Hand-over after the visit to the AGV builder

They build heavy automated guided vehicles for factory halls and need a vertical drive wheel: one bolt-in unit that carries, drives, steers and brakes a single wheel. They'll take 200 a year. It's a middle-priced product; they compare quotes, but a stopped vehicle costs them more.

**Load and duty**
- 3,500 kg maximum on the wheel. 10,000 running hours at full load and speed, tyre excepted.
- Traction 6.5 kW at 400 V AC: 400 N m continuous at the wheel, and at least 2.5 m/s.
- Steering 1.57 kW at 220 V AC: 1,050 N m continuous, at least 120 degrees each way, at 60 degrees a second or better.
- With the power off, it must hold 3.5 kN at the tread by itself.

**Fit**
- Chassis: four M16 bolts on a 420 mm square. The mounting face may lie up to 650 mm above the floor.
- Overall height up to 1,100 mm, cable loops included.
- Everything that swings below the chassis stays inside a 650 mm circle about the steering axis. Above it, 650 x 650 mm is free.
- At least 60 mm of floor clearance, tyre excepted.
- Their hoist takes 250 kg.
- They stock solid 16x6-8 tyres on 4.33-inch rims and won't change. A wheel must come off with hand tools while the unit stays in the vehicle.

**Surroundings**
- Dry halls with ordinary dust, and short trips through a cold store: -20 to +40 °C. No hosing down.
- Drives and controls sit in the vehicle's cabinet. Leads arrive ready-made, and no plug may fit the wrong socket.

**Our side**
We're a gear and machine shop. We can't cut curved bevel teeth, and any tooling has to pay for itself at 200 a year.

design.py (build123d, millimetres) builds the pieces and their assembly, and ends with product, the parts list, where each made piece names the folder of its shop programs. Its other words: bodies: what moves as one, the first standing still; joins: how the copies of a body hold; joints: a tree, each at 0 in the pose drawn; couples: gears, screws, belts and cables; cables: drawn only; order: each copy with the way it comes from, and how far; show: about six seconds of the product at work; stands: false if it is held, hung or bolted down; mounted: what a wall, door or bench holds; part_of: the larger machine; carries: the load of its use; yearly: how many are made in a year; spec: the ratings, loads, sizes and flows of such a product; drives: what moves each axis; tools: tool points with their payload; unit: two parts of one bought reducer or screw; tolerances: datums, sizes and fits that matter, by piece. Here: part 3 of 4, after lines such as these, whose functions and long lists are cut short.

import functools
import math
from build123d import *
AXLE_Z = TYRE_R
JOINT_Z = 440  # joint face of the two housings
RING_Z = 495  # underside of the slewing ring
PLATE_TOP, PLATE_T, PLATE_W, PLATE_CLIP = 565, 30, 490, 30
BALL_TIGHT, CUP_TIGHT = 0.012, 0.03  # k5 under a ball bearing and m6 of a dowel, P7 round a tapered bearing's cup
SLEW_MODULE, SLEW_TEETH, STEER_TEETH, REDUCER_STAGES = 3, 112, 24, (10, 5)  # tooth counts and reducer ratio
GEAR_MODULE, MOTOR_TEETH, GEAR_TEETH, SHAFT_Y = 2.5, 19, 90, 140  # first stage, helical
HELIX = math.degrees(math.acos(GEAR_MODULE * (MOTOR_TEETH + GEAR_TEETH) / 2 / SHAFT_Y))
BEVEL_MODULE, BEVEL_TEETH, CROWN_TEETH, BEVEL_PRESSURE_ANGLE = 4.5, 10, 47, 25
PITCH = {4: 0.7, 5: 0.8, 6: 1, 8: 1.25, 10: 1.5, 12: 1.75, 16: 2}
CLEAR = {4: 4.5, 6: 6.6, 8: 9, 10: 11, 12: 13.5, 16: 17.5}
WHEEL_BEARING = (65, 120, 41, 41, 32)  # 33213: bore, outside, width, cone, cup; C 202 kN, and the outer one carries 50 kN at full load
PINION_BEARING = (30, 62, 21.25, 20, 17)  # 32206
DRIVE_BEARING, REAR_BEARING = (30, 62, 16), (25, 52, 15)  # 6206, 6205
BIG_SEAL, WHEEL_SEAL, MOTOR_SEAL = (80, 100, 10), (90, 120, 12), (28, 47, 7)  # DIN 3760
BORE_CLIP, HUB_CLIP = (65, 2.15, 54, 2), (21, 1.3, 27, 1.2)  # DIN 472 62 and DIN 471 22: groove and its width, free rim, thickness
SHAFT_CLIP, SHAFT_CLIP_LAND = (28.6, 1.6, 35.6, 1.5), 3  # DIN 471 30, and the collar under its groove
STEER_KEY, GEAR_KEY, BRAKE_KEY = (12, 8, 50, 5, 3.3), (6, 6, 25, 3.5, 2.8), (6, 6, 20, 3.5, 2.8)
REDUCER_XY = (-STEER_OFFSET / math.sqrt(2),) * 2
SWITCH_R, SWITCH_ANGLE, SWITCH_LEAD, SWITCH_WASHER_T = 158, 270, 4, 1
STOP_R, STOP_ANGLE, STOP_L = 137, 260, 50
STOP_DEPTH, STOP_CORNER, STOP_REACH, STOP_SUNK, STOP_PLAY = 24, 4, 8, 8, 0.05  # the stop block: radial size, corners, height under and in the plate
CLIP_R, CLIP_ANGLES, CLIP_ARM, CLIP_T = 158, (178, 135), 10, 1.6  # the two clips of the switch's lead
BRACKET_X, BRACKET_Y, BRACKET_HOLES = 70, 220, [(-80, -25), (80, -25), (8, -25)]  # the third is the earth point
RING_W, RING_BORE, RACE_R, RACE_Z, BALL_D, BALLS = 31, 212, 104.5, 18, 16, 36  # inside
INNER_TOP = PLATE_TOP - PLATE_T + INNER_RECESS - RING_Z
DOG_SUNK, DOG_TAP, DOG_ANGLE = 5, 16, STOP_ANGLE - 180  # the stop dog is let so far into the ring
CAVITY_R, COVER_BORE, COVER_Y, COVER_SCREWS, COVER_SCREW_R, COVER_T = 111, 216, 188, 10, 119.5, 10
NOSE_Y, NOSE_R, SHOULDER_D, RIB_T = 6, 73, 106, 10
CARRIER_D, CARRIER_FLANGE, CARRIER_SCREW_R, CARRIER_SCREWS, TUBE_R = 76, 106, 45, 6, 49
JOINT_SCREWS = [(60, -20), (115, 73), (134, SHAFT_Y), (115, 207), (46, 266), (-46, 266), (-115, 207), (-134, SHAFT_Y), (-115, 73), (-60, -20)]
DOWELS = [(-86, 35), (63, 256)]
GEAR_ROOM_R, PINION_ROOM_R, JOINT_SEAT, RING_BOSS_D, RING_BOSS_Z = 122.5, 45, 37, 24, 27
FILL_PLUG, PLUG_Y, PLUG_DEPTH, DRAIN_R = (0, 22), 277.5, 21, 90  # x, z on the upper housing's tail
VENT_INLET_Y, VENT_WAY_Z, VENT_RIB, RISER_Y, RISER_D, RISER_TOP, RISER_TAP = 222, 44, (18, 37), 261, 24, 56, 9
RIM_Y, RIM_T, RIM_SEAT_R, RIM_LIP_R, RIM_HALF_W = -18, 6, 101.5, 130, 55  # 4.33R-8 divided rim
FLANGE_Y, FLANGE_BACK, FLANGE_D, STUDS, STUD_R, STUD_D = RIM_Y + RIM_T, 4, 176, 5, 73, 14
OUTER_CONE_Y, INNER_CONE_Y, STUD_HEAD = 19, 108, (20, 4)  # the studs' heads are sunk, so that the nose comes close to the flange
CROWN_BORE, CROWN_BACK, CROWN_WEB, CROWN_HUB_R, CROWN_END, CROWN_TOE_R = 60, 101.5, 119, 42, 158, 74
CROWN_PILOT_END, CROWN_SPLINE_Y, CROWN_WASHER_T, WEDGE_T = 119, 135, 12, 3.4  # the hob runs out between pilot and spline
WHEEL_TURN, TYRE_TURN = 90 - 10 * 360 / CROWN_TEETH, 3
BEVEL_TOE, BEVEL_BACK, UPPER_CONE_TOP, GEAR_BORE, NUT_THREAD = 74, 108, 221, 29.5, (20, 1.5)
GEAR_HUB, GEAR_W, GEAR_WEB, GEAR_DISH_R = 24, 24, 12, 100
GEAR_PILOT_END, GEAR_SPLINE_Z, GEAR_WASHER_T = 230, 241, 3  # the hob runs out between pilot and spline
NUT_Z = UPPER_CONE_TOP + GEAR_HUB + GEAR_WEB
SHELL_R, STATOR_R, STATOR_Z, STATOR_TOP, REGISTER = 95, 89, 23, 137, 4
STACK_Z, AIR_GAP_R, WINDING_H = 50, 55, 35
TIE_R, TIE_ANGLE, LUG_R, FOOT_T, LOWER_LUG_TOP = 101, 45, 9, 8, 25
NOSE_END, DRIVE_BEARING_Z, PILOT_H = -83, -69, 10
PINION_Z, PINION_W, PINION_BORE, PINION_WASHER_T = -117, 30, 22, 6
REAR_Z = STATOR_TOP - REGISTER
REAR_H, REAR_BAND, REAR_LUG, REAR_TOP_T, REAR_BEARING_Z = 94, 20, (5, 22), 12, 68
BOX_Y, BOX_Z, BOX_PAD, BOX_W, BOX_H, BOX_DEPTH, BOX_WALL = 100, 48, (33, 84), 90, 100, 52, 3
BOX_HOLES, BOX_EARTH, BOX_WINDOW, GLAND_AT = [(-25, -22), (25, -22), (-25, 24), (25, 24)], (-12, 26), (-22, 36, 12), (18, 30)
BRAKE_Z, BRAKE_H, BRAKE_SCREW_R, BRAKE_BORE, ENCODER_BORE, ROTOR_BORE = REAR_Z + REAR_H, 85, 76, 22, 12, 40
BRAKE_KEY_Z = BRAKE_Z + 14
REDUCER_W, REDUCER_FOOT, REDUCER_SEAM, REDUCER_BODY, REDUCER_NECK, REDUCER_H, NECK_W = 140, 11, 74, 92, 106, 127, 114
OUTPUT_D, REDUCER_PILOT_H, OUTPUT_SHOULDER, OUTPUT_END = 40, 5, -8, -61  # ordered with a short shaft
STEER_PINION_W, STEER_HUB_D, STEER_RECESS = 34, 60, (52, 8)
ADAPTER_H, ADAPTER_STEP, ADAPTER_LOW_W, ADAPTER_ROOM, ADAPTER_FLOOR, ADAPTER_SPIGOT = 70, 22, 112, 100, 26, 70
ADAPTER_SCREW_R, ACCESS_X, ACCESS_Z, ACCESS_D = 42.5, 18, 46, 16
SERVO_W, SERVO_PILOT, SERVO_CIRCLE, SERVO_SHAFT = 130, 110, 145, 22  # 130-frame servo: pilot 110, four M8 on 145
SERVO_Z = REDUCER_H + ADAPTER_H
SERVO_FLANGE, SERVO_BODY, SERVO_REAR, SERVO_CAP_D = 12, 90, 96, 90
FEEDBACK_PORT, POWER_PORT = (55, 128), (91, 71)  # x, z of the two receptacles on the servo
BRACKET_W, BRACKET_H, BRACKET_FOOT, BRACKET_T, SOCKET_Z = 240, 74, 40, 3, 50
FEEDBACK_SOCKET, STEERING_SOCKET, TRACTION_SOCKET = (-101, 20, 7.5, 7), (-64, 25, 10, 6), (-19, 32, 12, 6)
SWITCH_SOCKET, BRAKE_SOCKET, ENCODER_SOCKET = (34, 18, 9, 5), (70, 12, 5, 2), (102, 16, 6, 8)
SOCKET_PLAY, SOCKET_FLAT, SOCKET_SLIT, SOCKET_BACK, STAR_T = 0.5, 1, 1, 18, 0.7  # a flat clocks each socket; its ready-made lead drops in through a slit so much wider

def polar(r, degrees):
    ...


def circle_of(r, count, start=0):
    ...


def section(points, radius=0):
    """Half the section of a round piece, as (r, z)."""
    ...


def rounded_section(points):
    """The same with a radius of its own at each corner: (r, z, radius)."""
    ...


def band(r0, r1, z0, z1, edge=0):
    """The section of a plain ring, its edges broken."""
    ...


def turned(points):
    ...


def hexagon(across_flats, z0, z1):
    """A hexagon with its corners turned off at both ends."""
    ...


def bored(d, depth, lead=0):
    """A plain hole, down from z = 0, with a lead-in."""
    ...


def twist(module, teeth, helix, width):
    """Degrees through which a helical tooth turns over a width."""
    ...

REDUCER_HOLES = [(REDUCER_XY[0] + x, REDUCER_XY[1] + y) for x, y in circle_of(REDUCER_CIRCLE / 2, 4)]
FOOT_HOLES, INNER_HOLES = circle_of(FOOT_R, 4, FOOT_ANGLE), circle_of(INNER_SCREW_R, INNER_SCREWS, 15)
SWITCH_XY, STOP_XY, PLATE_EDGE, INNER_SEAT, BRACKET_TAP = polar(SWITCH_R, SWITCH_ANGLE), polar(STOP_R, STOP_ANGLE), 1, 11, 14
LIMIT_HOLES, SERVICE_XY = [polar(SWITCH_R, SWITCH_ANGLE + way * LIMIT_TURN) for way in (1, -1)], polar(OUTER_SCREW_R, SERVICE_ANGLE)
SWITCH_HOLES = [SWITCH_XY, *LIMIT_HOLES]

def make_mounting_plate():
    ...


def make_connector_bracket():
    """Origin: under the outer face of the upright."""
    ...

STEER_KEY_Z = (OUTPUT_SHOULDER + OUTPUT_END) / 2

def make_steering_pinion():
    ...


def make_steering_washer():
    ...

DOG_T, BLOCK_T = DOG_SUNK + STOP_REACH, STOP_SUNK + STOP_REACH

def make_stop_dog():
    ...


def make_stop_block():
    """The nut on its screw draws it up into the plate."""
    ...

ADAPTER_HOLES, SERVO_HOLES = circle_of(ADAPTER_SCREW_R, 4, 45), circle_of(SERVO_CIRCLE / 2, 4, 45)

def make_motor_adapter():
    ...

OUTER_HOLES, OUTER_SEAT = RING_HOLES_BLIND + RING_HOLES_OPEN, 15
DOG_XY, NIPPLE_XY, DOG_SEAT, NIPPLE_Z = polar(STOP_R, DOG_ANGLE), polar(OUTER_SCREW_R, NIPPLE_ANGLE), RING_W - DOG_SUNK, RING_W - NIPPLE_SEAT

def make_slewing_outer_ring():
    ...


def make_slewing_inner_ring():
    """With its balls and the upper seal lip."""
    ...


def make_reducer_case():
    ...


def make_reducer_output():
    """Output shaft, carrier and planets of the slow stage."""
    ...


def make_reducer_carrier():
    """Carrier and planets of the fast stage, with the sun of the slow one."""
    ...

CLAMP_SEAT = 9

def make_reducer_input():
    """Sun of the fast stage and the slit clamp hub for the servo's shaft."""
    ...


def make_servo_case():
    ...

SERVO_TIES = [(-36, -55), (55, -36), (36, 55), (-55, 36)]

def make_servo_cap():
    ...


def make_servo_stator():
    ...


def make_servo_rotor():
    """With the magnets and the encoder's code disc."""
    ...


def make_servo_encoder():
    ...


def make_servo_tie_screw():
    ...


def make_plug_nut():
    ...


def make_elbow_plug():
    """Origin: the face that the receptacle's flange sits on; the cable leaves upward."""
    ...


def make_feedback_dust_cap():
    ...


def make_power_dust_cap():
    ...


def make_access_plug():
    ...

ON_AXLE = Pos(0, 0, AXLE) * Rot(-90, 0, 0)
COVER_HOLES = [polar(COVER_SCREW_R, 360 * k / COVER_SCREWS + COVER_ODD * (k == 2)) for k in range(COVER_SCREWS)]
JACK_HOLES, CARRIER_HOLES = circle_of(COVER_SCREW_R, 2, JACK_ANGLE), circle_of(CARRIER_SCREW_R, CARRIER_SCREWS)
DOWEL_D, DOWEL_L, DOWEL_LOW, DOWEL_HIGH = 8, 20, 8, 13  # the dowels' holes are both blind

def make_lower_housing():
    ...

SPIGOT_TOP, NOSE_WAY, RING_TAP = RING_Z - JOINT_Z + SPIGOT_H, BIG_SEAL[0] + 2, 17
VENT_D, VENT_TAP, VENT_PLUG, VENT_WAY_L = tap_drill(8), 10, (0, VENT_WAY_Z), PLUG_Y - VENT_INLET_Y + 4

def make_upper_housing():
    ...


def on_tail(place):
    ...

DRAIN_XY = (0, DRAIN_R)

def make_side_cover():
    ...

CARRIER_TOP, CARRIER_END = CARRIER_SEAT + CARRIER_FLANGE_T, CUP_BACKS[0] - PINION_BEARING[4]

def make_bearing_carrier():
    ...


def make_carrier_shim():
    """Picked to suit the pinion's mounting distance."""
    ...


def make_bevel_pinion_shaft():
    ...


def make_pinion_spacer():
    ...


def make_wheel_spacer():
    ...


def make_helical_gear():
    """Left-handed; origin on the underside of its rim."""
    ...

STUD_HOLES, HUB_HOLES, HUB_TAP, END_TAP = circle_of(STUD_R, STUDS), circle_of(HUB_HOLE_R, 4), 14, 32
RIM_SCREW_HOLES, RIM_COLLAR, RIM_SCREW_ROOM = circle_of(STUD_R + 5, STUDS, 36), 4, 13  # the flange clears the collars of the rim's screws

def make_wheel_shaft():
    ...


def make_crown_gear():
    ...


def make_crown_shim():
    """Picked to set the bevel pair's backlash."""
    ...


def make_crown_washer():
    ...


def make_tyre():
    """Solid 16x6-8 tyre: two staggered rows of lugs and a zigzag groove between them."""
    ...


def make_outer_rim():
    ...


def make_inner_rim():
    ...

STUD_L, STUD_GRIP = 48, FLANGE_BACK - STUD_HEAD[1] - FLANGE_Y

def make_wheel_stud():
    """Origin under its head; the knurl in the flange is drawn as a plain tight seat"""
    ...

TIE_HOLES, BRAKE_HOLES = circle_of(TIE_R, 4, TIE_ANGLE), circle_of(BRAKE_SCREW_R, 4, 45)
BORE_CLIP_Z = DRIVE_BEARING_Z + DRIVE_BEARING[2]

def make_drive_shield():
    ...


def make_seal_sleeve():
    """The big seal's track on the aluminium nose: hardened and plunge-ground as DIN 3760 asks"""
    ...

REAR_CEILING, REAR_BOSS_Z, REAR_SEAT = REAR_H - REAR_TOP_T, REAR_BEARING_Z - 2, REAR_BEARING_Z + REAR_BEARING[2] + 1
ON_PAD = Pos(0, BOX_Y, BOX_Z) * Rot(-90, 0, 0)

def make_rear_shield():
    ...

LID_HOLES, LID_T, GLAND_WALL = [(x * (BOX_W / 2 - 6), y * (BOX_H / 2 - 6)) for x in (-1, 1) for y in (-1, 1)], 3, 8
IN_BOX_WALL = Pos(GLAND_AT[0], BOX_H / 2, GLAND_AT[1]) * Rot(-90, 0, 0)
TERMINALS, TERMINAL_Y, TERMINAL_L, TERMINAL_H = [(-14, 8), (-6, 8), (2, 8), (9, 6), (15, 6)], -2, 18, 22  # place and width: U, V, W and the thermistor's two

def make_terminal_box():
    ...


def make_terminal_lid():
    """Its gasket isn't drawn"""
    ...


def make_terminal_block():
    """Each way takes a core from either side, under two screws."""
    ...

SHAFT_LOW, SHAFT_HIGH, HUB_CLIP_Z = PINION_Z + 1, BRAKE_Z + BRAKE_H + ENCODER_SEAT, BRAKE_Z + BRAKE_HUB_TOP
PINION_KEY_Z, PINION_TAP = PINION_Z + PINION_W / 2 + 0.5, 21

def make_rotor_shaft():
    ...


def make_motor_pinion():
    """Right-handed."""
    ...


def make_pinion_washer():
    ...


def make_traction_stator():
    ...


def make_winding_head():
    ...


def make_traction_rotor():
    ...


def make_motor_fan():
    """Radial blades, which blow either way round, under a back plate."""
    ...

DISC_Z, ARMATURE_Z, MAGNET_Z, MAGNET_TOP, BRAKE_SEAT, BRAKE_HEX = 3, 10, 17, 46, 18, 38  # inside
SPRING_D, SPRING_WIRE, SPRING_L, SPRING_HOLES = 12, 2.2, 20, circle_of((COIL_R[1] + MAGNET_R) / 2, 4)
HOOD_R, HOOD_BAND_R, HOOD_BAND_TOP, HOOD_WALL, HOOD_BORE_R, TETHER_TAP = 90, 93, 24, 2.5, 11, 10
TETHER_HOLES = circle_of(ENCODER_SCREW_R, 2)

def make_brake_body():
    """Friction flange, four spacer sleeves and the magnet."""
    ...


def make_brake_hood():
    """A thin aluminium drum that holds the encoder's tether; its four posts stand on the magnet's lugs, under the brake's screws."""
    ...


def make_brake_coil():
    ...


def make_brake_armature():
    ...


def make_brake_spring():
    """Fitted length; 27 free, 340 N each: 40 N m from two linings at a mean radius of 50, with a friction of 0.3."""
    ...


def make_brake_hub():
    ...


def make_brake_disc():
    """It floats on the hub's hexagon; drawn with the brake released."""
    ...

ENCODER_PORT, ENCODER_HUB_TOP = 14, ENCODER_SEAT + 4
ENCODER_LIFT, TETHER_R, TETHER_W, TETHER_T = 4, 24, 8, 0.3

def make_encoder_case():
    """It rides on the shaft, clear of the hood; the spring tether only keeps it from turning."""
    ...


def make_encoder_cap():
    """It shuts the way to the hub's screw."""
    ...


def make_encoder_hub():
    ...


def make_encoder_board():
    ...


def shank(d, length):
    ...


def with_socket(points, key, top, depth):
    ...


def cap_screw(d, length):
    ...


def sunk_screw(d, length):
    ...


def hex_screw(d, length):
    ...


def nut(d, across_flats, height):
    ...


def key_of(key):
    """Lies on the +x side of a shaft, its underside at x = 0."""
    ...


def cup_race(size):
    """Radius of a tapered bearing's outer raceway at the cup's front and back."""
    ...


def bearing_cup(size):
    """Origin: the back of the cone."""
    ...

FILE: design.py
def bearing_cone(size):
    """With its rollers."""
    bore, outside, width, cone, cup = size
    front, back = cup_race(size)
    big, length, lean = 0.112 * (outside - bore), cup - 4, 9.5
    small, z = big - length * math.tan(math.radians(1.5)), width - cup + 0.3
    centre = front - 0.3 * math.tan(math.radians(11)) - 0.03 - big * math.cos(math.radians(lean))
    race = lambda at: centre - big + 0.3 - (at - z) * math.tan(math.radians(8))
    with BuildPart() as part:
        revolve(section([(bore / 2, 0, 1), (race(z) + 2.5, 0), (race(z) + 2.5, z - 1.6), (race(z - 1.6), z - 1.6), (race(cone), cone), (bore / 2, cone, 0.5)]), Axis.Z)
        with PolarLocations(centre, int(math.pi * centre / big / 1.35)), Locations(Pos(0, 0, z - big * math.sin(math.radians(lean)) + 0.8) * Rot(0, -lean, 0)):
            add(turned([(0, 0), (big - 0.16, 0), (small - 0.16, length), (0, length)]))
    return part.part


def ball_outer(size):
    bore, outside, width = size
    mean, ball = (bore + outside) / 4, 0.145 * (outside - bore)
    with BuildPart() as part:
        revolve(section(band(mean + 0.65 * ball, outside / 2, 0, width, 0.5)), Axis.Z)
        with Locations((0, 0, width / 2)):
            Torus(mean, ball + 0.03, mode=Mode.SUBTRACT)
    return part.part


def ball_inner(size):
    """With its balls."""
    bore, outside, width = size
    mean, ball = (bore + outside) / 4, 0.145 * (outside - bore)
    with BuildPart() as part:
        revolve(section(band(bore / 2, mean - 0.65 * ball, 0, width, 0.5)), Axis.Z)
        with Locations((0, 0, width / 2)), PolarLocations(mean, 9, 10):
            Sphere(ball)
    return part.part


def shaft_seal(size):
    """Its lip looks toward +z, the oil side, and is drawn into the shaft."""
    r, outside, w = size[0] / 2, size[1] / 2 + 0.1, size[2]
    return turned([(r + 1.5, 0), (outside, 0, 0.5), (outside, w, 0.5), (outside - 2, w), (outside - 2, 2), (r + 3, 2), (r + 3, w - 1), (r + 1, w - 1), (r - 0.2, w - 3), (r + 1.5, w - 5)])


def circlip(size):
    """Its open ends carry the eyes for the pliers."""
    groove, _, rim, thickness = size
    inward = 1 if rim < groove else -1
    seat, eye_r = groove / 2 - 0.03 * inward, rim / 2
    with BuildPart() as part:
        with BuildSketch():
            Circle(max(seat, rim / 2))
            Circle(min(seat, rim / 2), mode=Mode.SUBTRACT)
            Rectangle(groove, 0.12 * groove, align=(Align.MIN, Align.CENTER), mode=Mode.SUBTRACT)
            with PolarLocations(eye_r, 2, -17, 68):
                Circle(0.65 * abs(seat - eye_r))
                Circle(0.3 * abs(seat - eye_r), mode=Mode.SUBTRACT)
        extrude(amount=thickness)
    return part.part


def o_ring(bore, cord):
    with BuildPart() as part:
        Torus((bore + cord) / 2, cord / 2)
    return part.part


def make_oil_plug():
    """DIN 908 M16 x 1.5, with its sealing ring."""
    return with_socket([*shank(16, 10), (10.5, 0), (10.5, 4.5, 0.5), (0, 4.5)], 8, 4.5, 7)


def make_breather():
    with BuildPart() as part:
        revolve(section([*shank(10, 8), (5, 6), (7, 6), (7, 14, 2), (0, 14)]), Axis.Z)
        add(hexagon(14, 0, 5))
        with Locations((0, 0, 10)):
            add(bored(4, 18), mode=Mode.SUBTRACT)
            Cylinder(1, 14, rotation=(90, 0, 0), mode=Mode.SUBTRACT)
    return part.part


def make_vent_plug():
    return with_socket([*shank(8, 8), (0, 0)], 4, 0, 3.1)


def make_grease_nipple():
    """DIN 71412 A M6 x 1."""
    with BuildPart() as part:
        revolve(section([*shank(6, 5.5), (2.2, 3), (2.2, 4.5), (3.2, 5.5), (3.2, 6.3), (2, 8), (0, 8)]), Axis.Z)
        add(hexagon(7, 0, 3))
        with Locations((0, 0, 6)):
            add(bored(2, 12), mode=Mode.SUBTRACT)
    return part.part


def star_washer(bore, outside, thickness):
    with BuildPart() as part:
        with BuildSketch():
            Circle(outside / 2)
            Circle(bore / 2, mode=Mode.SUBTRACT)
            with PolarLocations(outside / 2, 10):
                Rectangle(0.2 * outside, 0.1 * outside, mode=Mode.SUBTRACT)
        extrude(amount=thickness)
    return part.part


def make_motor_gland():
    with BuildPart() as part:
        revolve(rounded_section([(0, -9), (10, -9), (10, 9), (11.5, 9), (11.5, 26, 4), (0, 26)]), Axis.Z)
        add(hexagon(24, 0, 5))
        add(hexagon(24, 10, 19))
        Hole(12.2 / 2)
    return part.part


def make_home_switch():
    """Origin: its sensing face."""
    return turned([(0, 0), (6, 0, 0.5), (6, 46), (5.3, 46), (5.3, 52), (3, 55), (0, 55)])


def panel_socket(socket):
    """A bulkhead socket with its flange on z = 0; the thread and the cable's clamp point to -z."""
    r, way, back = socket[1] / 2, socket[2] / 2 + 0.1, -SOCKET_BACK
    with BuildPart() as part:
        revolve(section([(way, back), (r - 1, back), (r - 1, -12), (r, -12), (r, 0), (r + 4, 0), (r + 4, 3), (r + 1, 3), (r + 1, 16), (r - 1, 16), (r - 1, 4), (0, 4), (0, -6), (way, -6)]), Axis.Z)
        with Locations((0, r, 0)):  # the flat that clocks it in the bracket
            Box(2 * r, 2 * SOCKET_FLAT, SOCKET_BACK, align=(Align.CENTER, Align.CENTER, Align.MAX), mode=Mode.SUBTRACT)
        with Locations((0, 0, 4)):
            with PolarLocations(r / 2 - 0.5, socket[3], 45):  # pins, and the key that clocks the plug
                Cylinder(r / 10, 8, align=(Align.CENTER, Align.CENTER, Align.MIN))
            with Locations((r - 1, 0, 0)):
                Box(2, 2, 11, align=(Align.CENTER, Align.CENTER, Align.MIN))
    return part.part


def make_gear_nut():
    """A slotted shaft nut whose nylon ring locks it."""
    r = NUT_THREAD[0] / 2
    with BuildPart() as part:
        revolve(section([(r, 0), (16, 0, 1), (16, 6.5, 0.5), (13.5, 6.5), (13.5, 9, 1), (r, 9)]), Axis.Z)
        with PolarLocations(16, 4):
            Box(4, 4, 14, mode=Mode.SUBTRACT)
    return part.part


def make_lead_clip():
    """Origin under its screw; the lead runs along y."""
    r = SWITCH_LEAD / 2
    with BuildPart() as part:
        with BuildSketch(Plane.XZ):
            with Locations((-CLIP_ARM, 0)):
                Rectangle(CLIP_ARM + 5, CLIP_T, align=(Align.MIN, Align.MIN))
            with Locations((-CLIP_ARM, r + 1)):
                Circle(r + 1)
                Circle(r + 0.1, mode=Mode.SUBTRACT)
        extrude(amount=5, both=True)
        Hole(CLEAR[4] / 2)
    return part.part


def make_earth_lug():
    with BuildPart() as part:
        revolve(section(band(3.2, 6, 0, 1)), Axis.Z)
        with Locations((9, 0, 0)):
            Box(9, 5, 1, align=(Align.CENTER, Align.CENTER, Align.MIN))
        with Locations((16, 0, 2.5)):
            Cylinder(2.5, 8, rotation=(0, 90, 0))
    return part.part


# ================================================================ where the groups stand
FLIP = Rot(180, 0, 0)
PLATE = Pos(0, 0, PLATE_TOP)
HOUSING = Pos(0, 0, JOINT_Z)
RING = Pos(0, 0, RING_Z)
NOSE = HOUSING * ON_AXLE
WHEEL = NOSE * Rot(0, 0, WHEEL_TURN)
APEX = Pos(0, SHAFT_Y, AXLE_Z)
PINION_SHAFT = APEX * Rot(0, 0, 180 / BEVEL_TEETH)
GEAR_Z = AXLE_Z + UPPER_CONE_TOP + GEAR_HUB
ROTOR = PLATE * Rot(0, 0, 90 + 180 / MOTOR_TEETH - twist(GEAR_MODULE, MOTOR_TEETH, HELIX, GEAR_Z - PLATE_TOP - PINION_Z))
BRAKE, ENCODER = PLATE * Pos(0, 0, BRAKE_Z), PLATE * Pos(0, 0, BRAKE_Z + BRAKE_H)
REDUCER = Pos(*REDUCER_XY, PLATE_TOP) * Rot(0, 0, -45)
OUTPUT = REDUCER * Rot(0, 0, 180 / STEER_TEETH)
ADAPTER, SERVO = REDUCER * Pos(0, 0, REDUCER_H), REDUCER * Pos(0, 0, SERVO_Z)
FEEDBACK_PLUG, POWER_PLUG = (SERVO * Pos(x, 0, z) for x, z in (FEEDBACK_PORT, POWER_PORT))
BRACKET = PLATE * Pos(BRACKET_X, BRACKET_Y, 0)
COVER = NOSE * Pos(0, 0, COVER_Y)
EARTH = BRACKET * Pos(*BRACKET_HOLES[2], BRACKET_T)
BOX = PLATE * Pos(0, 0, REAR_Z) * ON_PAD
MOTOR_EARTH = BOX * Pos(*BOX_EARTH, BOX_WALL)
CLIPS = [PLATE * Rot(0, 0, a) * Pos(CLIP_R, 0, 0) for a in CLIP_ANGLES]


def in_bracket(socket, depth=0):
    return BRACKET * Pos(socket[0], -depth, SOCKET_Z) * Rot(-90, 0, 0)


def keyed(key, d, z):
    return Pos(d / 2 - key[3], 0, z)


def at_holes(place, holes, z, piece):
    return [place * Pos(x, y, z) * piece for x, y in holes]


if __name__ == "__main__":
    wheel_cup, wheel_cone = bearing_cup(WHEEL_BEARING), bearing_cone(WHEEL_BEARING)
    pinion_cup, pinion_cone = bearing_cup(PINION_BEARING), bearing_cone(PINION_BEARING)
    servo_outer, servo_inner = ball_outer(REAR_BEARING), ball_inner(REAR_BEARING)
    oil_plug, winding_head, access_plug = make_oil_plug(), make_winding_head(), make_access_plug()
    switch, thin_m12, earth_washer, earth_lug = make_home_switch(), nut(12, 18, 6), star_washer(6.4, 11, STAR_T), make_earth_lug()
    wheel_seats = [Pos(0, 0, OUTER_CONE_Y), Pos(0, 0, INNER_CONE_Y) * FLIP]
    pinion_seats = [APEX * Pos(0, 0, BEVEL_BACK), APEX * Pos(0, 0, UPPER_CONE_TOP) * FLIP]
    lug_top = REAR_Z + REAR_LUG[1]
    assembly = Compound(children=[
        PLATE * make_mounting_plate(),  # Mounting plate-1
        RING * make_slewing_inner_ring(),  # Slewing inner ring-1
        *at_holes(PLATE, INNER_HOLES, -INNER_SEAT, cap_screw(10, 35)),  # Inner ring screw
        PLATE * Pos(*SWITCH_XY, -PLATE_T) * switch,  # Home switch-1
        *at_holes(PLATE, LIMIT_HOLES, -PLATE_T, switch),  # Limit switch
        *at_holes(PLATE, SWITCH_HOLES, 0, star_washer(13, 20.5, SWITCH_WASHER_T)),  # Switch washer
        *at_holes(PLATE, SWITCH_HOLES, SWITCH_WASHER_T, thin_m12),  # Fine nut
        PLATE * Pos(*STOP_XY, -PLATE_T - STOP_REACH) * Rot(0, 0, STOP_ANGLE) * make_stop_block(),  # Stop block-1
        PLATE * Pos(*STOP_XY, STOP_L - PLATE_T - STOP_REACH + 2) * cap_screw(12, STOP_L),  # Stop screw-1
        PLATE * Pos(*STOP_XY, 0) * nut(12, 18, 10.8),  # Stop nut-1
        PLATE * Pos(*SERVICE_XY, 0) * access_plug,  # Access plug-2
        BRACKET * make_connector_bracket(),  # Connector bracket-1
        *at_holes(BRACKET, BRACKET_HOLES[:2], BRACKET_T, cap_screw(6, 12)),  # Small screw
        *[place * earth_washer for place in (EARTH, MOTOR_EARTH)],  # Earth washer
        *[place * Pos(0, 0, STAR_T) * earth_lug for place in (EARTH, MOTOR_EARTH)],  # Earth lug
        EARTH * Pos(0, 0, STAR_T + 1) * cap_screw(6, 12),  # Small screw-3
        in_bracket(TRACTION_SOCKET) * panel_socket(TRACTION_SOCKET),  # Traction socket-1
        in_bracket(TRACTION_SOCKET, BRACKET_T) * FLIP * nut(32, 36, 5),  # Traction socket nut-1
        in_bracket(STEERING_SOCKET) * panel_socket(STEERING_SOCKET),  # Steering socket-1

        in_bracket(STEERING_SOCKET, BRACKET_T) * FLIP * nut(25, 30, 4),  # Steering socket nut-1
        in_bracket(FEEDBACK_SOCKET) * panel_socket(FEEDBACK_SOCKET),  # Signal socket-1
        in_bracket(FEEDBACK_SOCKET, BRACKET_T) * FLIP * nut(20, 24, 4),  # Socket nut-1
        in_bracket(SWITCH_SOCKET) * panel_socket(SWITCH_SOCKET),  # Switch socket-1
        in_bracket(SWITCH_SOCKET, BRACKET_T) * FLIP * nut(18, 22, 4),  # Switch socket nut-1
        in_bracket(ENCODER_SOCKET) * panel_socket(ENCODER_SOCKET),  # Encoder socket-1
        in_bracket(ENCODER_SOCKET, BRACKET_T) * FLIP * nut(16, 20, 4),  # Encoder socket nut-1
        in_bracket(BRAKE_SOCKET) * panel_socket(BRAKE_SOCKET),  # Small socket-1
        in_bracket(BRAKE_SOCKET, BRACKET_T) * FLIP * thin_m12,  # Fine nut-4
        *[clip * make_lead_clip() for clip in CLIPS],  # Lead clip
        *[clip * Pos(0, 0, CLIP_T) * cap_screw(4, 8) for clip in CLIPS],  # Clip screw
        # steering drive
        REDUCER * make_reducer_case(),  # Reducer case-1
        OUTPUT * make_reducer_output(),  # Reducer output-1
        REDUCER * make_reducer_carrier(),  # Reducer carrier-1
        REDUCER * make_reducer_input(),  # Reducer input-1
        ADAPTER * Pos(ACCESS_X, -CLAMP_SEAT, ACCESS_Z) * Rot(90, 0, 0) * cap_screw(6, 20),  # Clamp screw-1
        *at_holes(PLATE, REDUCER_HOLES, REDUCER_FOOT, cap_screw(12, 30)),  # Reducer screw
        OUTPUT * keyed(STEER_KEY, OUTPUT_D, STEER_KEY_Z) * key_of(STEER_KEY),  # Steering key-1
        OUTPUT * Pos(0, 0, RING_Z - PLATE_TOP) * make_steering_pinion(),  # Steering pinion-1
        OUTPUT * Pos(0, 0, RING_Z - PLATE_TOP + STEER_RECESS[1]) * FLIP * make_steering_washer(),  # Steering washer-1
        OUTPUT * Pos(0, 0, RING_Z - PLATE_TOP) * FLIP * sunk_screw(10, 25),  # Steering screw-1
        ADAPTER * make_motor_adapter(),  # Motor adapter-1
        *at_holes(ADAPTER, ADAPTER_HOLES, ADAPTER_FLOOR, cap_screw(8, 40)),  # Adapter screw
        ADAPTER * Pos(ACCESS_X, -SERVO_W / 2, ACCESS_Z) * Rot(90, 0, 0) * access_plug,  # Access plug-1
        SERVO * make_servo_case(),  # Servo case-1
        SERVO * make_servo_stator(),  # Servo stator-1
        SERVO * make_servo_rotor(),  # Servo rotor-1
        *[SERVO * Pos(0, 0, z) * servo_outer for z in (-1, 79)],  # Servo bearing outer
        *[SERVO * Pos(0, 0, z) * servo_inner for z in (-1, 79)],  # Servo bearing inner
        SERVO * make_servo_encoder(),  # Servo encoder-1
        SERVO * make_servo_cap(),  # Servo cap-1
        *at_holes(SERVO, SERVO_TIES, SERVO_REAR, make_servo_tie_screw()),  # Servo tie
        *at_holes(SERVO, SERVO_HOLES, SERVO_FLANGE, cap_screw(8, 25)),  # Servo screw
        FEEDBACK_PLUG * make_elbow_plug(),  # Feedback plug-1
        FEEDBACK_PLUG * make_plug_nut(),  # Feedback plug nut-1
        POWER_PLUG * make_elbow_plug(),  # Power plug-1
        POWER_PLUG * make_plug_nut(),  # Power plug nut-1
        FEEDBACK_PLUG * make_feedback_dust_cap(),  # Feedback dust cap-1
        POWER_PLUG * make_power_dust_cap(),  # Power dust cap-1
        # traction motor
        PLATE * make_drive_shield(),  # Drive shield-1
        PLATE * Pos(0, 0, NOSE_END) * make_seal_sleeve(),  # Seal sleeve-1
        *at_holes(PLATE, FOOT_HOLES, FOOT_T, cap_screw(10, 25)),  # Motor screw
        PLATE * Pos(0, 0, NOSE_END + MOTOR_SEAL[2] + 1) * FLIP * shaft_seal(MOTOR_SEAL),  # Motor seal-1
        PLATE * Pos(0, 0, DRIVE_BEARING_Z) * ball_outer(DRIVE_BEARING),  # Drive bearing outer-1
        PLATE * Pos(0, 0, DRIVE_BEARING_Z) * ball_inner(DRIVE_BEARING),  # Drive bearing inner-1
        PLATE * Pos(0, 0, BORE_CLIP_Z) * circlip(BORE_CLIP),  # Bearing circlip-1
        ROTOR * make_rotor_shaft(),  # Rotor shaft-1
        ROTOR * Pos(0, 0, DRIVE_BEARING_Z) * FLIP * circlip(SHAFT_CLIP),  # Shaft circlip-1
        ROTOR * make_traction_rotor(),  # Traction rotor-1
        ROTOR * Pos(0, 0, STATOR_TOP) * make_motor_fan(),  # Motor fan-1
        PLATE * make_traction_stator(),  # Traction stator-1
        PLATE * Pos(0, 0, STACK_Z) * FLIP * winding_head,  # Winding head-1
        PLATE * Pos(0, 0, STATOR_TOP) * winding_head,  # Winding head-2
        PLATE * Pos(0, 0, REAR_Z + REAR_BEARING_Z) * ball_outer(REAR_BEARING),  # Rear bearing outer-1
        PLATE * Pos(0, 0, REAR_Z + REAR_BEARING_Z) * ball_inner(REAR_BEARING),  # Rear bearing inner-1
        PLATE * Pos(0, 0, REAR_Z + REAR_SEAT - 1) * turned(band(22.5, 25.7, 0, 1)),  # Wave spring-1
        PLATE * Pos(0, 0, REAR_Z) * make_rear_shield(),  # Rear shield-1
        *at_holes(PLATE, TIE_HOLES, lug_top + 20, turned([*shank(8, 165), (0, 0)])),  # Tie rod
        *at_holes(PLATE, TIE_HOLES, lug_top, nut(8, 13, 6.8)),  # Tie nut
        BOX * make_terminal_box(),  # Terminal box-1
        BOX * make_terminal_block(),  # Terminal block-1
        *at_holes(BOX, BOX_HOLES, BOX_WALL, cap_screw(6, 20)),  # Box screw
        MOTOR_EARTH * Pos(0, 0, STAR_T + 1) * cap_screw(6, 20),  # Box screw-5
        BOX * Pos(0, 0, BOX_DEPTH) * make_terminal_lid(),  # Terminal lid-1
        *at_holes(BOX, LID_HOLES, BOX_DEPTH + LID_T, cap_screw(4, 12)),  # Lid screw
        BOX * IN_BOX_WALL * make_motor_gland(),  # Motor gland-1
        ROTOR * keyed(BRAKE_KEY, BRAKE_BORE, BRAKE_KEY_Z) * key_of(BRAKE_KEY),  # Brake key-1
        BRAKE * make_brake_body(),  # Brake body-1
        BRAKE * make_brake_hood(),  # Brake hood-1
        BRAKE * make_brake_coil(),  # Brake coil-1
        BRAKE * make_brake_armature(),  # Brake armature-1
        *at_holes(BRAKE, SPRING_HOLES, MAGNET_Z, make_brake_spring()),  # Brake spring
        ROTOR * Pos(0, 0, BRAKE_Z) * make_brake_hub(),  # Brake hub-1
        ROTOR * Pos(0, 0, HUB_CLIP_Z) * circlip(HUB_CLIP),  # Hub circlip-1
        ROTOR * Pos(0, 0, BRAKE_Z) * make_brake_disc(),  # Brake disc-1
        *at_holes(BRAKE, BRAKE_HOLES, BRAKE_H - BRAKE_SEAT, cap_screw(8, 80)),  # Brake screw
        ENCODER * make_encoder_case(),  # Encoder case-1
        ENCODER * make_encoder_board(),  # Encoder board-1
        ENCODER * make_encoder_hub(),  # Encoder hub-1
        ENCODER * Pos(0, 0, ENCODER_HUB_TOP) * cap_screw(4, 12),  # Encoder hub screw-1
        ENCODER * make_encoder_cap(),  # Encoder cap-1
        *at_holes(ENCODER, TETHER_HOLES, ENCODER_LIFT, cap_screw(4, 12)),  # Encoder screw
        ROTOR * keyed(GEAR_KEY, PINION_BORE, PINION_KEY_Z) * key_of(GEAR_KEY),  # Gear key-1
        ROTOR * Pos(0, 0, PINION_Z) * make_motor_pinion(),  # Motor pinion-1
        ROTOR * Pos(0, 0, PINION_Z) * FLIP * make_pinion_washer(),  # Pinion washer-1
        ROTOR * Pos(0, 0, PINION_Z - PINION_WASHER_T) * FLIP * sunk_screw(8, 25),  # Sunk screw-1
        # steered link
        RING * make_slewing_outer_ring(),  # Slewing outer ring-1
        *at_holes(RING, OUTER_HOLES, RING_W - OUTER_SEAT, cap_screw(12, 30)),  # Outer ring screw
        RING * Pos(*NIPPLE_XY, NIPPLE_Z) * make_grease_nipple(),  # Grease nipple-1
        RING * Pos(*DOG_XY, DOG_SEAT) * Rot(0, 0, DOG_ANGLE) * make_stop_dog(),  # Stop dog-1
        RING * Pos(*DOG_XY, DOG_SEAT + DOG_T) * sunk_screw(8, 25),  # Dog screw-1
        RING * Pos(*SWITCH_XY, RING_W) * turned(band(3.2, 6, 0, 1.6)),  # Target washer-1
        RING * Pos(*SWITCH_XY, RING_W + 1.6) * cap_screw(6, 12),  # Small screw-4
        HOUSING * make_upper_housing(),  # Upper housing-1
        HOUSING * Pos(0, 0, SPIGOT_TOP - 1) * FLIP * shaft_seal(BIG_SEAL),  # Big seal-1
        *at_holes(HOUSING, JOINT_SCREWS, JOINT_SEAT, cap_screw(10, 50)),  # Housing screw
        *at_holes(HOUSING, DOWELS, -DOWEL_LOW, turned(band(0, (DOWEL_D + BALL_TIGHT) / 2, 0, DOWEL_L, 0.8))),  # Dowel
        HOUSING * make_lower_housing(),  # Lower housing-1
        NOSE * Pos(0, 0, NOSE_Y + 0.5) * shaft_seal(WHEEL_SEAL),  # Wheel seal-1
        *[NOSE * seat * wheel_cup for seat in wheel_seats],  # Wheel bearing cup
        COVER * make_side_cover(),  # Side cover-1
        COVER * Pos(0, 0, -4.5) * o_ring(210.7, 3),  # Cover ring-1
        *at_holes(COVER, COVER_HOLES, COVER_T, hex_screw(8, 25)),  # Cover screw
        COVER * Pos(*DRAIN_XY, COVER_T) * oil_plug,  # Oil plug-1
        HOUSING * on_tail(FILL_PLUG) * oil_plug,  # Oil plug-2
        HOUSING * on_tail(VENT_PLUG) * make_vent_plug(),  # Vent plug-1
        HOUSING * Pos(0, RISER_Y, RISER_TOP) * make_breather(),  # Breather-1
        Pos(0, SHAFT_Y, JOINT_Z) * make_carrier_shim(),  # Carrier shim-1
        APEX * make_bearing_carrier(),  # Bearing carrier-1
        *at_holes(APEX, CARRIER_HOLES, CARRIER_TOP, sunk_screw(6, 16)),  # Carrier screw
        *[seat * pinion_cup for seat in pinion_seats],  # Pinion bearing cup
        # pinion shaft
        PINION_SHAFT * make_bevel_pinion_shaft(),  # Bevel pinion shaft-1
        *[seat * pinion_cone for seat in pinion_seats],  # Pinion bearing cone
        APEX * Pos(0, 0, BEVEL_BACK + PINION_BEARING[3]) * make_pinion_spacer(),  # Pinion spacer-1
        PINION_SHAFT * Pos(0, 0, UPPER_CONE_TOP + GEAR_HUB) * make_helical_gear(),  # Helical gear-1
        APEX * Pos(0, 0, NUT_Z) * turned(band(10.5, 18.5, 0, GEAR_WASHER_T)),  # Gear washer-1
        APEX * Pos(0, 0, NUT_Z + GEAR_WASHER_T) * make_gear_nut(),  # Gear nut-1
        # rolling link
        WHEEL * make_wheel_shaft(),  # Wheel shaft-1
        *[WHEEL * seat * wheel_cone for seat in wheel_seats],  # Wheel bearing cone
        WHEEL * Pos(0, 0, OUTER_CONE_Y + WHEEL_BEARING[3]) * make_wheel_spacer(),  # Wheel spacer-1
        WHEEL * Pos(0, 0, INNER_CONE_Y) * make_crown_shim(),  # Crown shim-1
        WHEEL * make_crown_gear(),  # Crown gear-1
        WHEEL * Pos(0, 0, CROWN_END) * make_crown_washer(),  # Crown washer-1
        WHEEL * Pos(0, 0, CROWN_END + CROWN_WASHER_T) * turned(band(8.5, 12.7, 0, WEDGE_T)),  # Wedge washer-1
        WHEEL * Pos(0, 0, CROWN_END + CROWN_WASHER_T + WEDGE_T) * hex_screw(16, 40),  # Crown bolt-1
        *at_holes(WHEEL, STUD_HOLES, FLANGE_Y + STUD_GRIP, make_wheel_stud()),  # Wheel stud
        WHEEL * make_inner_rim(),  # Inner rim-1
        WHEEL * make_outer_rim(),  # Outer rim-1
        *at_holes(WHEEL, RIM_SCREW_HOLES, RIM_Y - RIM_T, FLIP * hex_screw(8, 16)),  # Rim screw
        NOSE * Rot(0, 0, TYRE_TURN) * make_tyre(),  # Tyre-1
        *at_holes(WHEEL, STUD_HOLES, RIM_Y - RIM_T - 12.8, nut(STUD_D, 21, 12.8)),  # Wheel nut
    ])


# ================================================================ the product
def copies(name, count, first=1):
    return [f"{name}-{k}" for k in range(first, first + count)]


def made(name, material, finish, **more):
    return {name: {"folder": name.lower().replace(" ", "_"), "material": material, "finish": finish, **more}}


def bought(name, sold_as, finish=None, material=None, grams=None, threads=None, **more):
    given = {"bought": sold_as, "finish": finish, "material": material, "grams": grams, "threads": threads, **more}
    return {name: {k: v for k, v in given.items() if v}}


def thread(d, start, end, pitch=None, male=False):
    return {"male": male, "d": d, "pitch": pitch or PITCH[d], "from": list(start), "to": list(end)}


def bought_socket(name, socket, rating, grams, pitch=1.5):
    sold_as = f"bulkhead socket M{socket[1]} with cable clamp, keyed, {socket[3]} poles, {rating}"
    return bought(name, sold_as, "nickel", "brass", grams, [thread(socket[1], (0, 0, 0), (0, 0, -12), pitch, True)])


def taps(d, holes, top, depth):
    return [thread(d, (x, y, top), (x, y, top - depth)) for x, y in holes]


def coupling(port, male):
    return [thread(22, (port[0] + 8, 0, port[1]), (port[0] + 18, 0, port[1]), 1, male)]


def spot(place, x=0, y=0, z=0):
    return tuple((place * Pos(x, y, z)).position)


def lead(d, finish, start_way, points, sunk=0, socket=None, beside=(0, 0), end_way=(0, 1, 0)):
    """A cable on the fixed link. It starts so deep behind its first point, runs smoothly through the others, and goes straight into its socket."""
    points = [*points, spot(in_bracket(socket), *beside, -SOCKET_BACK)] if socket else points
    ways = [start_way, *[((Vector(b) - Vector(a)).normalized() + (Vector(c) - Vector(b)).normalized()) for a, b, c in zip(points, points[1:], points[2:])], end_way]
    start = [(Vector(points[0]) - Vector(start_way) * sunk, start_way)] if sunk else []
    end = [(spot(in_bracket(socket), *beside, -6), end_way)] if socket else []
    return {"d": d, "finish": finish, "through": [["frame", [round(v, 1) for v in p], [round(v, 3) for v in Vector(w).normalized()]] for p, w in [*start, *zip(points, ways), *end]]}


def terminal_leads(x, width, core):
    """The two wires of one way of the terminal block: from the winding, through the window, and from the power lead's core in the gland."""
    d, y, z, window = (3.2 if width > 6 else 1.6), TERMINAL_L / 2, BOX_WALL + TERMINAL_H / 2, BOX_WINDOW[0]
    winding = [(x, BOX_Y - 30, PLATE_TOP + STATOR_TOP + WINDING_H), *spots(BOX, (x, window + 14, -29), (x, window, -14), (x, window - 0.8, 0), (x, window + 2.5, z - 3.8), (x, TERMINAL_Y - y, z))]
    from_winding = lead(d, "white plastic", UP, winding, end_way=DOWN)
    from_gland = lead(d, "black plastic", UP, [spot(BOX * IN_BOX_WALL, *core, -9), spot(BOX, x, TERMINAL_Y + y, z)], end_way=UP)
    return from_winding, from_gland


def spots(place, *points):
    return [spot(place, *p) for p in points]


def through_clip(clip):
    return spot(clip, -CLIP_ARM, 0, SWITCH_LEAD / 2 + 1)


def put(names, way=None, travel=None, **more):
    step = {"put": [names] if isinstance(names, str) else names, **more}
    return {**step, "from": [round(v, 4) for v in way], "travel": travel} if way else step


UP, DOWN, FRONT, BACK, RIGHT, LEFT = (0, 0, 1), (0, 0, -1), (0, -1, 0), (0, 1, 0), (1, 0, 0), (-1, 0, 0)
SERVO_RIGHT, SERVO_FRONT = (*polar(1, -45), 0), (*polar(1, -135), 0)


def key_side(place):
    return tuple(Vector(spot(place, x=1)) - place.position)


GEAR_STEEL, IRON, BLACK, GREY = "case-hardening steel 16MnCr5", "ductile iron", "#1c1d21 paint", "#33363c paint"
SLEWING = "four-point ball slewing bearing, 42CrMo4, 112 outer teeth module 3, induction-hardened to 55 HRC, sealed, preloaded, with a grease way"
REDUCER_UNIT = "planetary reducer, 142 frame, two stages 50:1, 450 N m, short keyed shaft"
SERVO_UNIT = "AC servo motor, 130 frame, 1570 W 220 V 5 N m 3000 rpm, absolute encoder, with thermistor"
MOTOR_KIT = "frameless AC servo motor kit, 6500 W 400 V 20 N m 3105 rpm, with thermistor"
BRAKE_UNIT = "spring-applied brake, 24 V 50 W, 40 N m"
ENCODER_UNIT = "blind hollow-shaft encoder 58 mm, 5 V"
FEEDBACK_UNIT, POWER_UNIT = "circular elbow plug, keyed, 7 poles, with cable clamp", "circular elbow plug, keyed, 6 poles 16 A 500 V, with cable clamp"
RIM_UNIT = "divided steel rim 4.33R-8"
BOX_UNIT = "motor terminal box 90 x 100 x 55, IP54, with a block of three 6 mm2 and two 2.5 mm2 ways, 690 V"
SWITCH_UNIT = "inductive proximity switch M12x1, 24 V, 4 mm, flush"
SERVO_PARTS = ["Servo case-1", "Servo stator-1", "Servo rotor-1", *copies("Servo bearing outer", 2), *copies("Servo bearing inner", 2), "Servo encoder-1", "Servo cap-1", *copies("Servo tie", 4)]
SOCKET_NUTS = ["Traction socket nut-1", "Steering socket nut-1", "Socket nut-1", "Switch socket nut-1", "Encoder socket nut-1", "Fine nut-4"]
CORES, SWITCH_LEADS = circle_of(3.6, 6, 180), circle_of(2.4, 3, 30)  # where they lie in the traction lead, and in the switches' socket
RING_SCREWS = copies("Outer ring screw", len(OUTER_HOLES))

product = {
    "name": "Vertical steer-and-drive wheel for heavy AGVs, 3,500 kg",
    "yearly": 200,
    "pieces": {
        **made("Mounting plate", "structural steel S355", "#2a2c31 paint", threads=[thread(12, (x, y, 0), (x, y, -PLATE_T), 1) for x, y in SWITCH_HOLES]),
        **made("Connector bracket", "steel DC01", BLACK),
        **made("Motor adapter", "aluminium 6061-T6", "#1f2126 paint"),
        **made("Steering pinion", GEAR_STEEL, "blackened steel"),
        **made("Steering washer", "steel C45", "blackened steel"),
        **made("Stop dog", "structural steel S355", "zinc steel"),
        **made("Stop block", "structural steel S355", "zinc steel"),
        **made("Upper housing", IRON, GREY),
        **made("Lower housing", IRON, GREY),
        **made("Side cover", "structural steel S355", GREY),
        **made("Bearing carrier", "steel C45", "steel"),
        **made("Carrier shim", "spring steel", "steel"),
        **made("Bevel pinion shaft", GEAR_STEEL, "steel"),
        **made("Pinion spacer", "steel C45", "steel"),
        **made("Helical gear", GEAR_STEEL, "steel"),
        **made("Wheel shaft", "alloy steel 42CrMo4", "#3d4650 paint"),
        **made("Wheel spacer", "steel C45", "steel"),
        **made("Crown gear", GEAR_STEEL, "steel"),
        **made("Crown shim", "spring steel", "steel"),
        **made("Crown washer", "steel C45", "steel"),
        **made("Drive shield", "aluminium A356", BLACK, threads=taps(8, TIE_HOLES, LOWER_LUG_TOP, LOWER_LUG_TOP)),
        **made("Seal sleeve", "steel C45", "steel"),
        **made("Rear shield", "aluminium A356", BLACK),
        **made("Rotor shaft", "steel C45", "steel"),
        **made("Motor pinion", GEAR_STEEL, "steel"),
        **made("Pinion washer", "steel C45", "steel"),
        **bought("Slewing inner ring", SLEWING, "blackened steel", "steel", 5600, taps(10, INNER_HOLES, INNER_TOP, 23)),
        **bought("Slewing outer ring", SLEWING, "blackened steel", "steel", 12000,
                 taps(8, [DOG_XY], DOG_SEAT, DOG_TAP) + taps(6, [SWITCH_XY], RING_W, 14) + taps(6, [NIPPLE_XY], NIPPLE_Z, 7)),
        **bought("Grease nipple", "grease nipple DIN 71412 A M6x1", "zinc steel", "steel", 2, [thread(6, (0, 0, 0), (0, 0, -5.5), male=True)]),
        **bought("Reducer case", REDUCER_UNIT, "#d9c998 paint", "steel", 10500, taps(8, ADAPTER_HOLES, REDUCER_H, 16)),
        **bought("Reducer output", REDUCER_UNIT, "steel", "steel", 2900, [thread(10, (0, 0, OUTPUT_END), (0, 0, OUTPUT_END + 22))]),
        **bought("Reducer carrier", REDUCER_UNIT, "steel", "steel", 1150),
        **bought("Reducer input", REDUCER_UNIT, "steel", "steel", 740, [thread(6, (ACCESS_X, 1, REDUCER_H + ACCESS_Z), (ACCESS_X, 16, REDUCER_H + ACCESS_Z))]),
        **bought("Clamp screw", "ISO4762 M6x20", "blackened steel"),
        **bought("Access plug", "hole plug 16 mm", "black plastic", "rubber NBR", 2),
        **bought("Servo case", SERVO_UNIT, BLACK, "aluminium", 2050, coupling(POWER_PORT, True)),
        **bought("Servo stator", SERVO_UNIT, "copper", "steel", 2600),
        **bought("Servo rotor", SERVO_UNIT, "steel", "steel", 1450),
        **bought("Servo bearing outer", SERVO_UNIT, "steel", "steel", 60),
        **bought("Servo bearing inner", SERVO_UNIT, "steel", "steel", 68),
        **bought("Servo encoder", SERVO_UNIT, "green plastic", "FR4", 20),
        **bought("Servo cap", SERVO_UNIT, BLACK, "aluminium", 280, coupling(FEEDBACK_PORT, True)),
        **bought("Servo tie", SERVO_UNIT, "zinc steel", "steel", 5),
        **bought("Feedback plug", FEEDBACK_UNIT, BLACK, "aluminium", 80, coupling((0, 0), False)),
        **bought("Feedback plug nut", FEEDBACK_UNIT, "nickel", "aluminium", 10),
        **bought("Power plug", POWER_UNIT, BLACK, "aluminium", 85, coupling((0, 0), False)),
        **bought("Power plug nut", POWER_UNIT, "nickel", "aluminium", 10),
        **bought("Feedback dust cap", "tethered dust cap, shell 20, long strap", "#303236 plastic", "rubber NBR", 8),
        **bought("Power dust cap", "tethered dust cap, shell 20, short strap", "#4a4d57 plastic", "rubber NBR", 8),
        **bought("Traction stator", MOTOR_KIT, "#c9ccd6 paint", "steel", 10500),
        **bought("Winding head", MOTOR_KIT, "copper", "copper", 1500),
        **bought("Traction rotor", MOTOR_KIT, "steel", "steel", 4900),
        **bought("Motor fan", "radial motor fan 108 x 46, bore 32, for both ways round", "aluminium", "aluminium", 200),
        **bought("Terminal box", BOX_UNIT, BLACK, "aluminium", 280, [*taps(4, LID_HOLES, BOX_DEPTH, 12), thread(20, spot(IN_BOX_WALL), spot(IN_BOX_WALL, z=-GLAND_WALL), 1.5)]),
        **bought("Terminal block", BOX_UNIT, "grey plastic", "PA6", 45),
        **bought("Terminal lid", BOX_UNIT, BLACK, "aluminium", 70),
        **bought("Brake body", BRAKE_UNIT, "zinc steel", "steel", 3170),
        **bought("Brake hood", BRAKE_UNIT, "aluminium", "aluminium", 580, taps(4, TETHER_HOLES, BRAKE_H, TETHER_TAP)),
        **bought("Brake coil", BRAKE_UNIT, "copper", "copper", 520),
        **bought("Brake armature", BRAKE_UNIT, "steel", "steel", 820),
        **bought("Brake spring", BRAKE_UNIT, "blackened steel", "spring steel", 6),
        **bought("Brake hub", BRAKE_UNIT, "steel", "steel", 170),
        **bought("Brake disc", BRAKE_UNIT, "#4b4038 plastic", "steel", 380),
        **bought("Hub circlip", "circlip DIN 471 22 x 1.2", "blackened steel", "spring steel", 2, flexible=True),
        **bought("Shaft circlip", "circlip DIN 471 30 x 1.5", "blackened steel", "spring steel", 3, flexible=True),
        **bought("Bearing circlip", "circlip DIN 472 62 x 2", "blackened steel", "spring steel", 12, flexible=True),
        **bought("Encoder case", ENCODER_UNIT, BLACK, "aluminium", 120),
        **bought("Encoder board", ENCODER_UNIT, "green plastic", "FR4", 15),
        **bought("Encoder hub", ENCODER_UNIT, "steel", "steel", 28),
        **bought("Encoder cap", ENCODER_UNIT, BLACK, "aluminium", 1),
        **bought("Drive bearing outer", "ball bearing 6206-2RS, 30 x 62 x 16", "steel", "steel", 95),
        **bought("Drive bearing inner", "ball bearing 6206-2RS, 30 x 62 x 16", "steel", "steel", 105),
        **bought("Rear bearing outer", "ball bearing 6205-2RS, 25 x 52 x 15", "steel", "steel", 60),
        **bought("Rear bearing inner", "ball bearing 6205-2RS, 25 x 52 x 15", "steel", "steel", 68),
        **bought("Wave spring", "wave spring washer for a 52 mm bearing, 1 mm fitted, 3 mm free", "steel", "spring steel", 3),
        **bought("Wheel bearing cup", "tapered roller bearing 33213, 65 x 120 x 41", "steel", "steel", 660),
        **bought("Wheel bearing cone", "tapered roller bearing 33213, 65 x 120 x 41", "steel", "steel", 1340),
        **bought("Pinion bearing cup", "tapered roller bearing 32206, 30 x 62 x 21.25", "steel", "steel", 100),
        **bought("Pinion bearing cone", "tapered roller bearing 32206, 30 x 62 x 21.25", "steel", "steel", 190),
        **bought("Big seal", "radial shaft seal DIN 3760 80 x 100 x 10 NBR", "black rubber", "rubber NBR", 45),
        **bought("Wheel seal", "radial shaft seal DIN 3760 90 x 120 x 12 NBR", "black rubber", "rubber NBR", 80),
        **bought("Motor seal", "radial shaft seal DIN 3760 28 x 47 x 7 FKM", "black rubber", "rubber FKM", 12),
        **bought("Cover ring", "O-ring 210 x 3 NBR", "black rubber", "rubber NBR", 6),
        **bought("Tyre", "solid forklift tyre 16x6-8", "#26282d rubber", "rubber NR", 14500),
        **bought("Inner rim", RIM_UNIT, "#0c0c0e paint", "steel", 3850, taps(8, RIM_SCREW_HOLES, FLANGE_Y + RIM_COLLAR, RIM_T + RIM_COLLAR)),
        **bought("Outer rim", RIM_UNIT, "#0c0c0e paint", "steel", 2800),
        **bought("Rim screw", "ISO4017 M8x16", "blackened steel"),
        **bought("Wheel stud", "knurled wheel stud M14x1.5 x 48, grade 10.9", "blackened steel", "steel", 67, [thread(STUD_D, (0, 0, -STUD_GRIP), (0, 0, -STUD_L), 1.5, True)]),
        **bought("Wheel nut", "ISO4032 M14x1.5", "blackened steel"),
        **bought("Oil plug", "screw plug DIN 908 M16x1.5 with sealing ring", "zinc steel", "steel", 25, [thread(16, (0, 0, 0), (0, 0, -10), 1.5, True)]),
        **bought("Breather", "gearbox breather M10x1", "brass", "brass", 18, [thread(10, (0, 0, 0), (0, 0, -8), 1, True)]),
        **bought("Motor gland", "shielded cable gland M20x1.5", "nickel", "brass", 60, [thread(20, (0, 0, 0), (0, 0, -9), 1.5, True)]),
        **bought("Home switch", SWITCH_UNIT, "nickel", "brass", 30, [thread(12, (0, 0, 0), (0, 0, 46), 1, True)]),
        **bought("Limit switch", SWITCH_UNIT + ", normally closed", "nickel", "brass", 30, [thread(12, (0, 0, 0), (0, 0, 46), 1, True)]),
        **bought("Switch washer", "serrated lock washer DIN 6798 A 13", "zinc steel", "spring steel", 1.3),
        **bought_socket("Traction socket", TRACTION_SOCKET, "4 of 40 A 630 V and 2 for the thermistor", 150),
        **bought_socket("Steering socket", STEERING_SOCKET, "4 of 25 A 500 V and 2 for the thermistor", 90),
        **bought_socket("Signal socket", FEEDBACK_SOCKET, "shielded", 55),
        **bought_socket("Switch socket", SWITCH_SOCKET, "4 A, with a three-hole seal", 45),
        **bought_socket("Encoder socket", ENCODER_SOCKET, "shielded", 35),
        **bought_socket("Small socket", BRAKE_SOCKET, "4 A", 18, pitch=1),
        **bought("Traction socket nut", "gland lock nut M32x1.5", "nickel", "brass", 13, [thread(32, (0, 0, 0), (0, 0, 5), 1.5)]),

        **bought("Steering socket nut", "gland lock nut M25x1.5", "nickel", "brass", 10, [thread(25, (0, 0, 0), (0, 0, 4), 1.5)]),
        **bought("Socket nut", "gland lock nut M20x1.5", "nickel", "brass", 6, [thread(20, (0, 0, 0), (0, 0, 4), 1.5)]),
        **bought("Switch socket nut", "gland lock nut M18x1.5", "nickel", "brass", 5, [thread(18, (0, 0, 0), (0, 0, 4), 1.5)]),
        **bought("Encoder socket nut", "gland lock nut M16x1.5", "nickel", "brass", 5, [thread(16, (0, 0, 0), (0, 0, 4), 1.5)]),
        **bought("Earth lug", "ring terminal M6 for 2.5 mm2", "tin", "copper", 2),
        **bought("Earth washer", "serrated lock washer DIN 6798 A 6.4", "zinc steel", "spring steel", 0.4),  # its teeth cut through the paint
        **bought("Lead clip", "nylon P-clip for a 4 mm cable, hole 4.5", "black plastic", "PA6", 0.5),
        **bought("Wedge washer", "wedge-lock washer pair M16, 17 x 25.4 x 3.4", "zinc steel", "steel", 7),
        **bought("Gear nut", "self-locking slotted nut GUK M20x1.5", "zinc steel", "steel", 28, [thread(NUT_THREAD[0], (0, 0, 0), (0, 0, 9), NUT_THREAD[1])]),
        **bought("Steering key", "parallel key DIN 6885 A 12x8x50", "steel", "steel", 36),
        **bought("Gear key", "parallel key DIN 6885 A 6x6x25", "steel", "steel", 7),
        **bought("Brake key", "parallel key DIN 6885 A 6x6x20", "steel", "steel", 5),
        # Blackened cap screws are of class 12.9, sunk screws of 10.9, the others of 8.8.
        # Screws and tie nuts without a lock nut or lock washer go in with medium threadlocker, which isn't drawn
        **bought("Inner ring screw", "ISO4762 M10x35", "blackened steel"),
        **bought("Outer ring screw", "ISO4762 M12x30", "blackened steel"),
        **bought("Reducer screw", "ISO4762 M12x30", "blackened steel"),
        **bought("Stop screw", "ISO4762 M12x50", "blackened steel"),
        **bought("Stop nut", "ISO4032 M12", "blackened steel"),
        **bought("Fine nut", "ISO4035 M12x1"),
        **bought("Small screw", "ISO4762 M6x12"),
        **bought("Target washer", "ISO7089 M6"),
        **bought("Gear washer", "ISO7089 M20"),
        **bought("Vent plug", "ISO4026 M8x8", "blackened steel"),  # set with sealant
        **bought("Box screw", "ISO4762 M6x20"),
        **bought("Lid screw", "ISO4762 M4x12"),
        **bought("Dog screw", "ISO10642 M8x25", "blackened steel"),
        **bought("Steering screw", "ISO10642 M10x25", "blackened steel"),
        **bought("Sunk screw", "ISO10642 M8x25", "blackened steel"),
        **bought("Carrier screw", "ISO10642 M6x16", "blackened steel"),
        **bought("Adapter screw", "ISO4762 M8x40", "blackened steel"),
        **bought("Servo screw", "ISO4762 M8x25"),
        **bought("Motor screw", "ISO4762 M10x25", "blackened steel"),
        **bought("Housing screw", "ISO4762 M10x50", "blackened steel"),
        **bought("Brake screw", "ISO4762 M8x80"),
        **bought("Encoder screw", "ISO4762 M4x12"),
        **bought("Clip screw", "ISO4762 M4x8"),
        **bought("Encoder hub screw", "ISO4762 M4x12"),
        **bought("Cover screw", "ISO4017 M8x25"),
        **bought("Crown bolt", "ISO4017 M16x40", "blackened steel"),
        **bought("Tie rod", "ROD M8x165"),
        **bought("Tie nut", "ISO4032 M8"),
        **bought("Dowel", "ISO2338 8x20"),
    },
    "bodies": {
        "frame": ["Mounting plate-1"],
        "steered": ["Slewing outer ring-1", *RING_SCREWS, "Grease nipple-1", "Stop dog-1", "Dog screw-1", "Target washer-1", "Small screw-4", "Upper housing-1",
                    "Big seal-1", "Wheel seal-1", *copies("Housing screw", len(JOINT_SCREWS)), *copies("Dowel", 2), "Lower housing-1", *copies("Wheel bearing cup", 2), "Side cover-1", "Cover ring-1",
                    *copies("Cover screw", COVER_SCREWS), *copies("Oil plug", 2), "Vent plug-1", "Breather-1", "Carrier shim-1", "Bearing carrier-1", *copies("Carrier screw", CARRIER_SCREWS),
                    *copies("Pinion bearing cup", 2)],
        "wheel": ["Wheel shaft-1", *copies("Wheel bearing cone", 2), "Wheel spacer-1", "Crown shim-1", "Crown gear-1", "Crown washer-1", "Wedge washer-1", "Crown bolt-1",
                  *copies("Wheel stud", STUDS), "Inner rim-1", "Outer rim-1", *copies("Rim screw", STUDS), "Tyre-1", *copies("Wheel nut", STUDS)],
        "pinion shaft": ["Bevel pinion shaft-1", *copies("Pinion bearing cone", 2), "Pinion spacer-1", "Helical gear-1", "Gear washer-1", "Gear nut-1"],
        "traction rotor": ["Rotor shaft-1", "Traction rotor-1", "Motor fan-1", "Drive bearing inner-1", "Shaft circlip-1", "Rear bearing inner-1", "Brake key-1", "Brake hub-1", "Hub circlip-1", "Brake disc-1",
                           "Encoder hub-1", "Encoder hub screw-1", "Gear key-1", "Motor pinion-1", "Pinion washer-1", "Sunk screw-1"],
        "steering pinion": ["Reducer output-1", "Steering key-1", "Steering pinion-1", "Steering washer-1", "Steering screw-1"],
        "reducer carrier": ["Reducer carrier-1"],
        "servo rotor": ["Servo rotor-1", *copies("Servo bearing inner", 2), "Reducer input-1", "Clamp screw-1"],
    },
    "joins": [
        *[[cup, "Lower housing-1", "press"] for cup in copies("Wheel bearing cup", 2)],
        *[[cone, "Wheel shaft-1", "press"] for cone in copies("Wheel bearing cone", 2)],
        *[[cup, "Bearing carrier-1", "press"] for cup in copies("Pinion bearing cup", 2)],
        *[[cone, "Bevel pinion shaft-1", "press"] for cone in copies("Pinion bearing cone", 2)],
        *[[stud, "Wheel shaft-1", "press"] for stud in copies("Wheel stud", STUDS)],
        *[[dowel, "Lower housing-1", "press"] for dowel in copies("Dowel", 2)],
        *[[part, "Rotor shaft-1", "press"] for part in ("Traction rotor-1", "Motor fan-1", "Drive bearing inner-1", "Rear bearing inner-1")],
        *[["Tyre-1", rim, "press"] for rim in ("Inner rim-1", "Outer rim-1")],
        ["Big seal-1", "Upper housing-1", "press"],
        ["Wheel seal-1", "Lower housing-1", "press"],
        ["Motor seal-1", "Drive shield-1", "press"],
        ["Seal sleeve-1", "Drive shield-1", "press"],
        ["Reducer input-1", "Servo rotor-1", "clamp"],
        ["Access plug-1", "Motor adapter-1", "press"],
        ["Access plug-2", "Mounting plate-1", "press"],
        # Each cap's rubber eye is stretched over its receptacle
        ["Feedback dust cap-1", "Servo cap-1", "press"],
        ["Power dust cap-1", "Servo case-1", "press"],
    ],
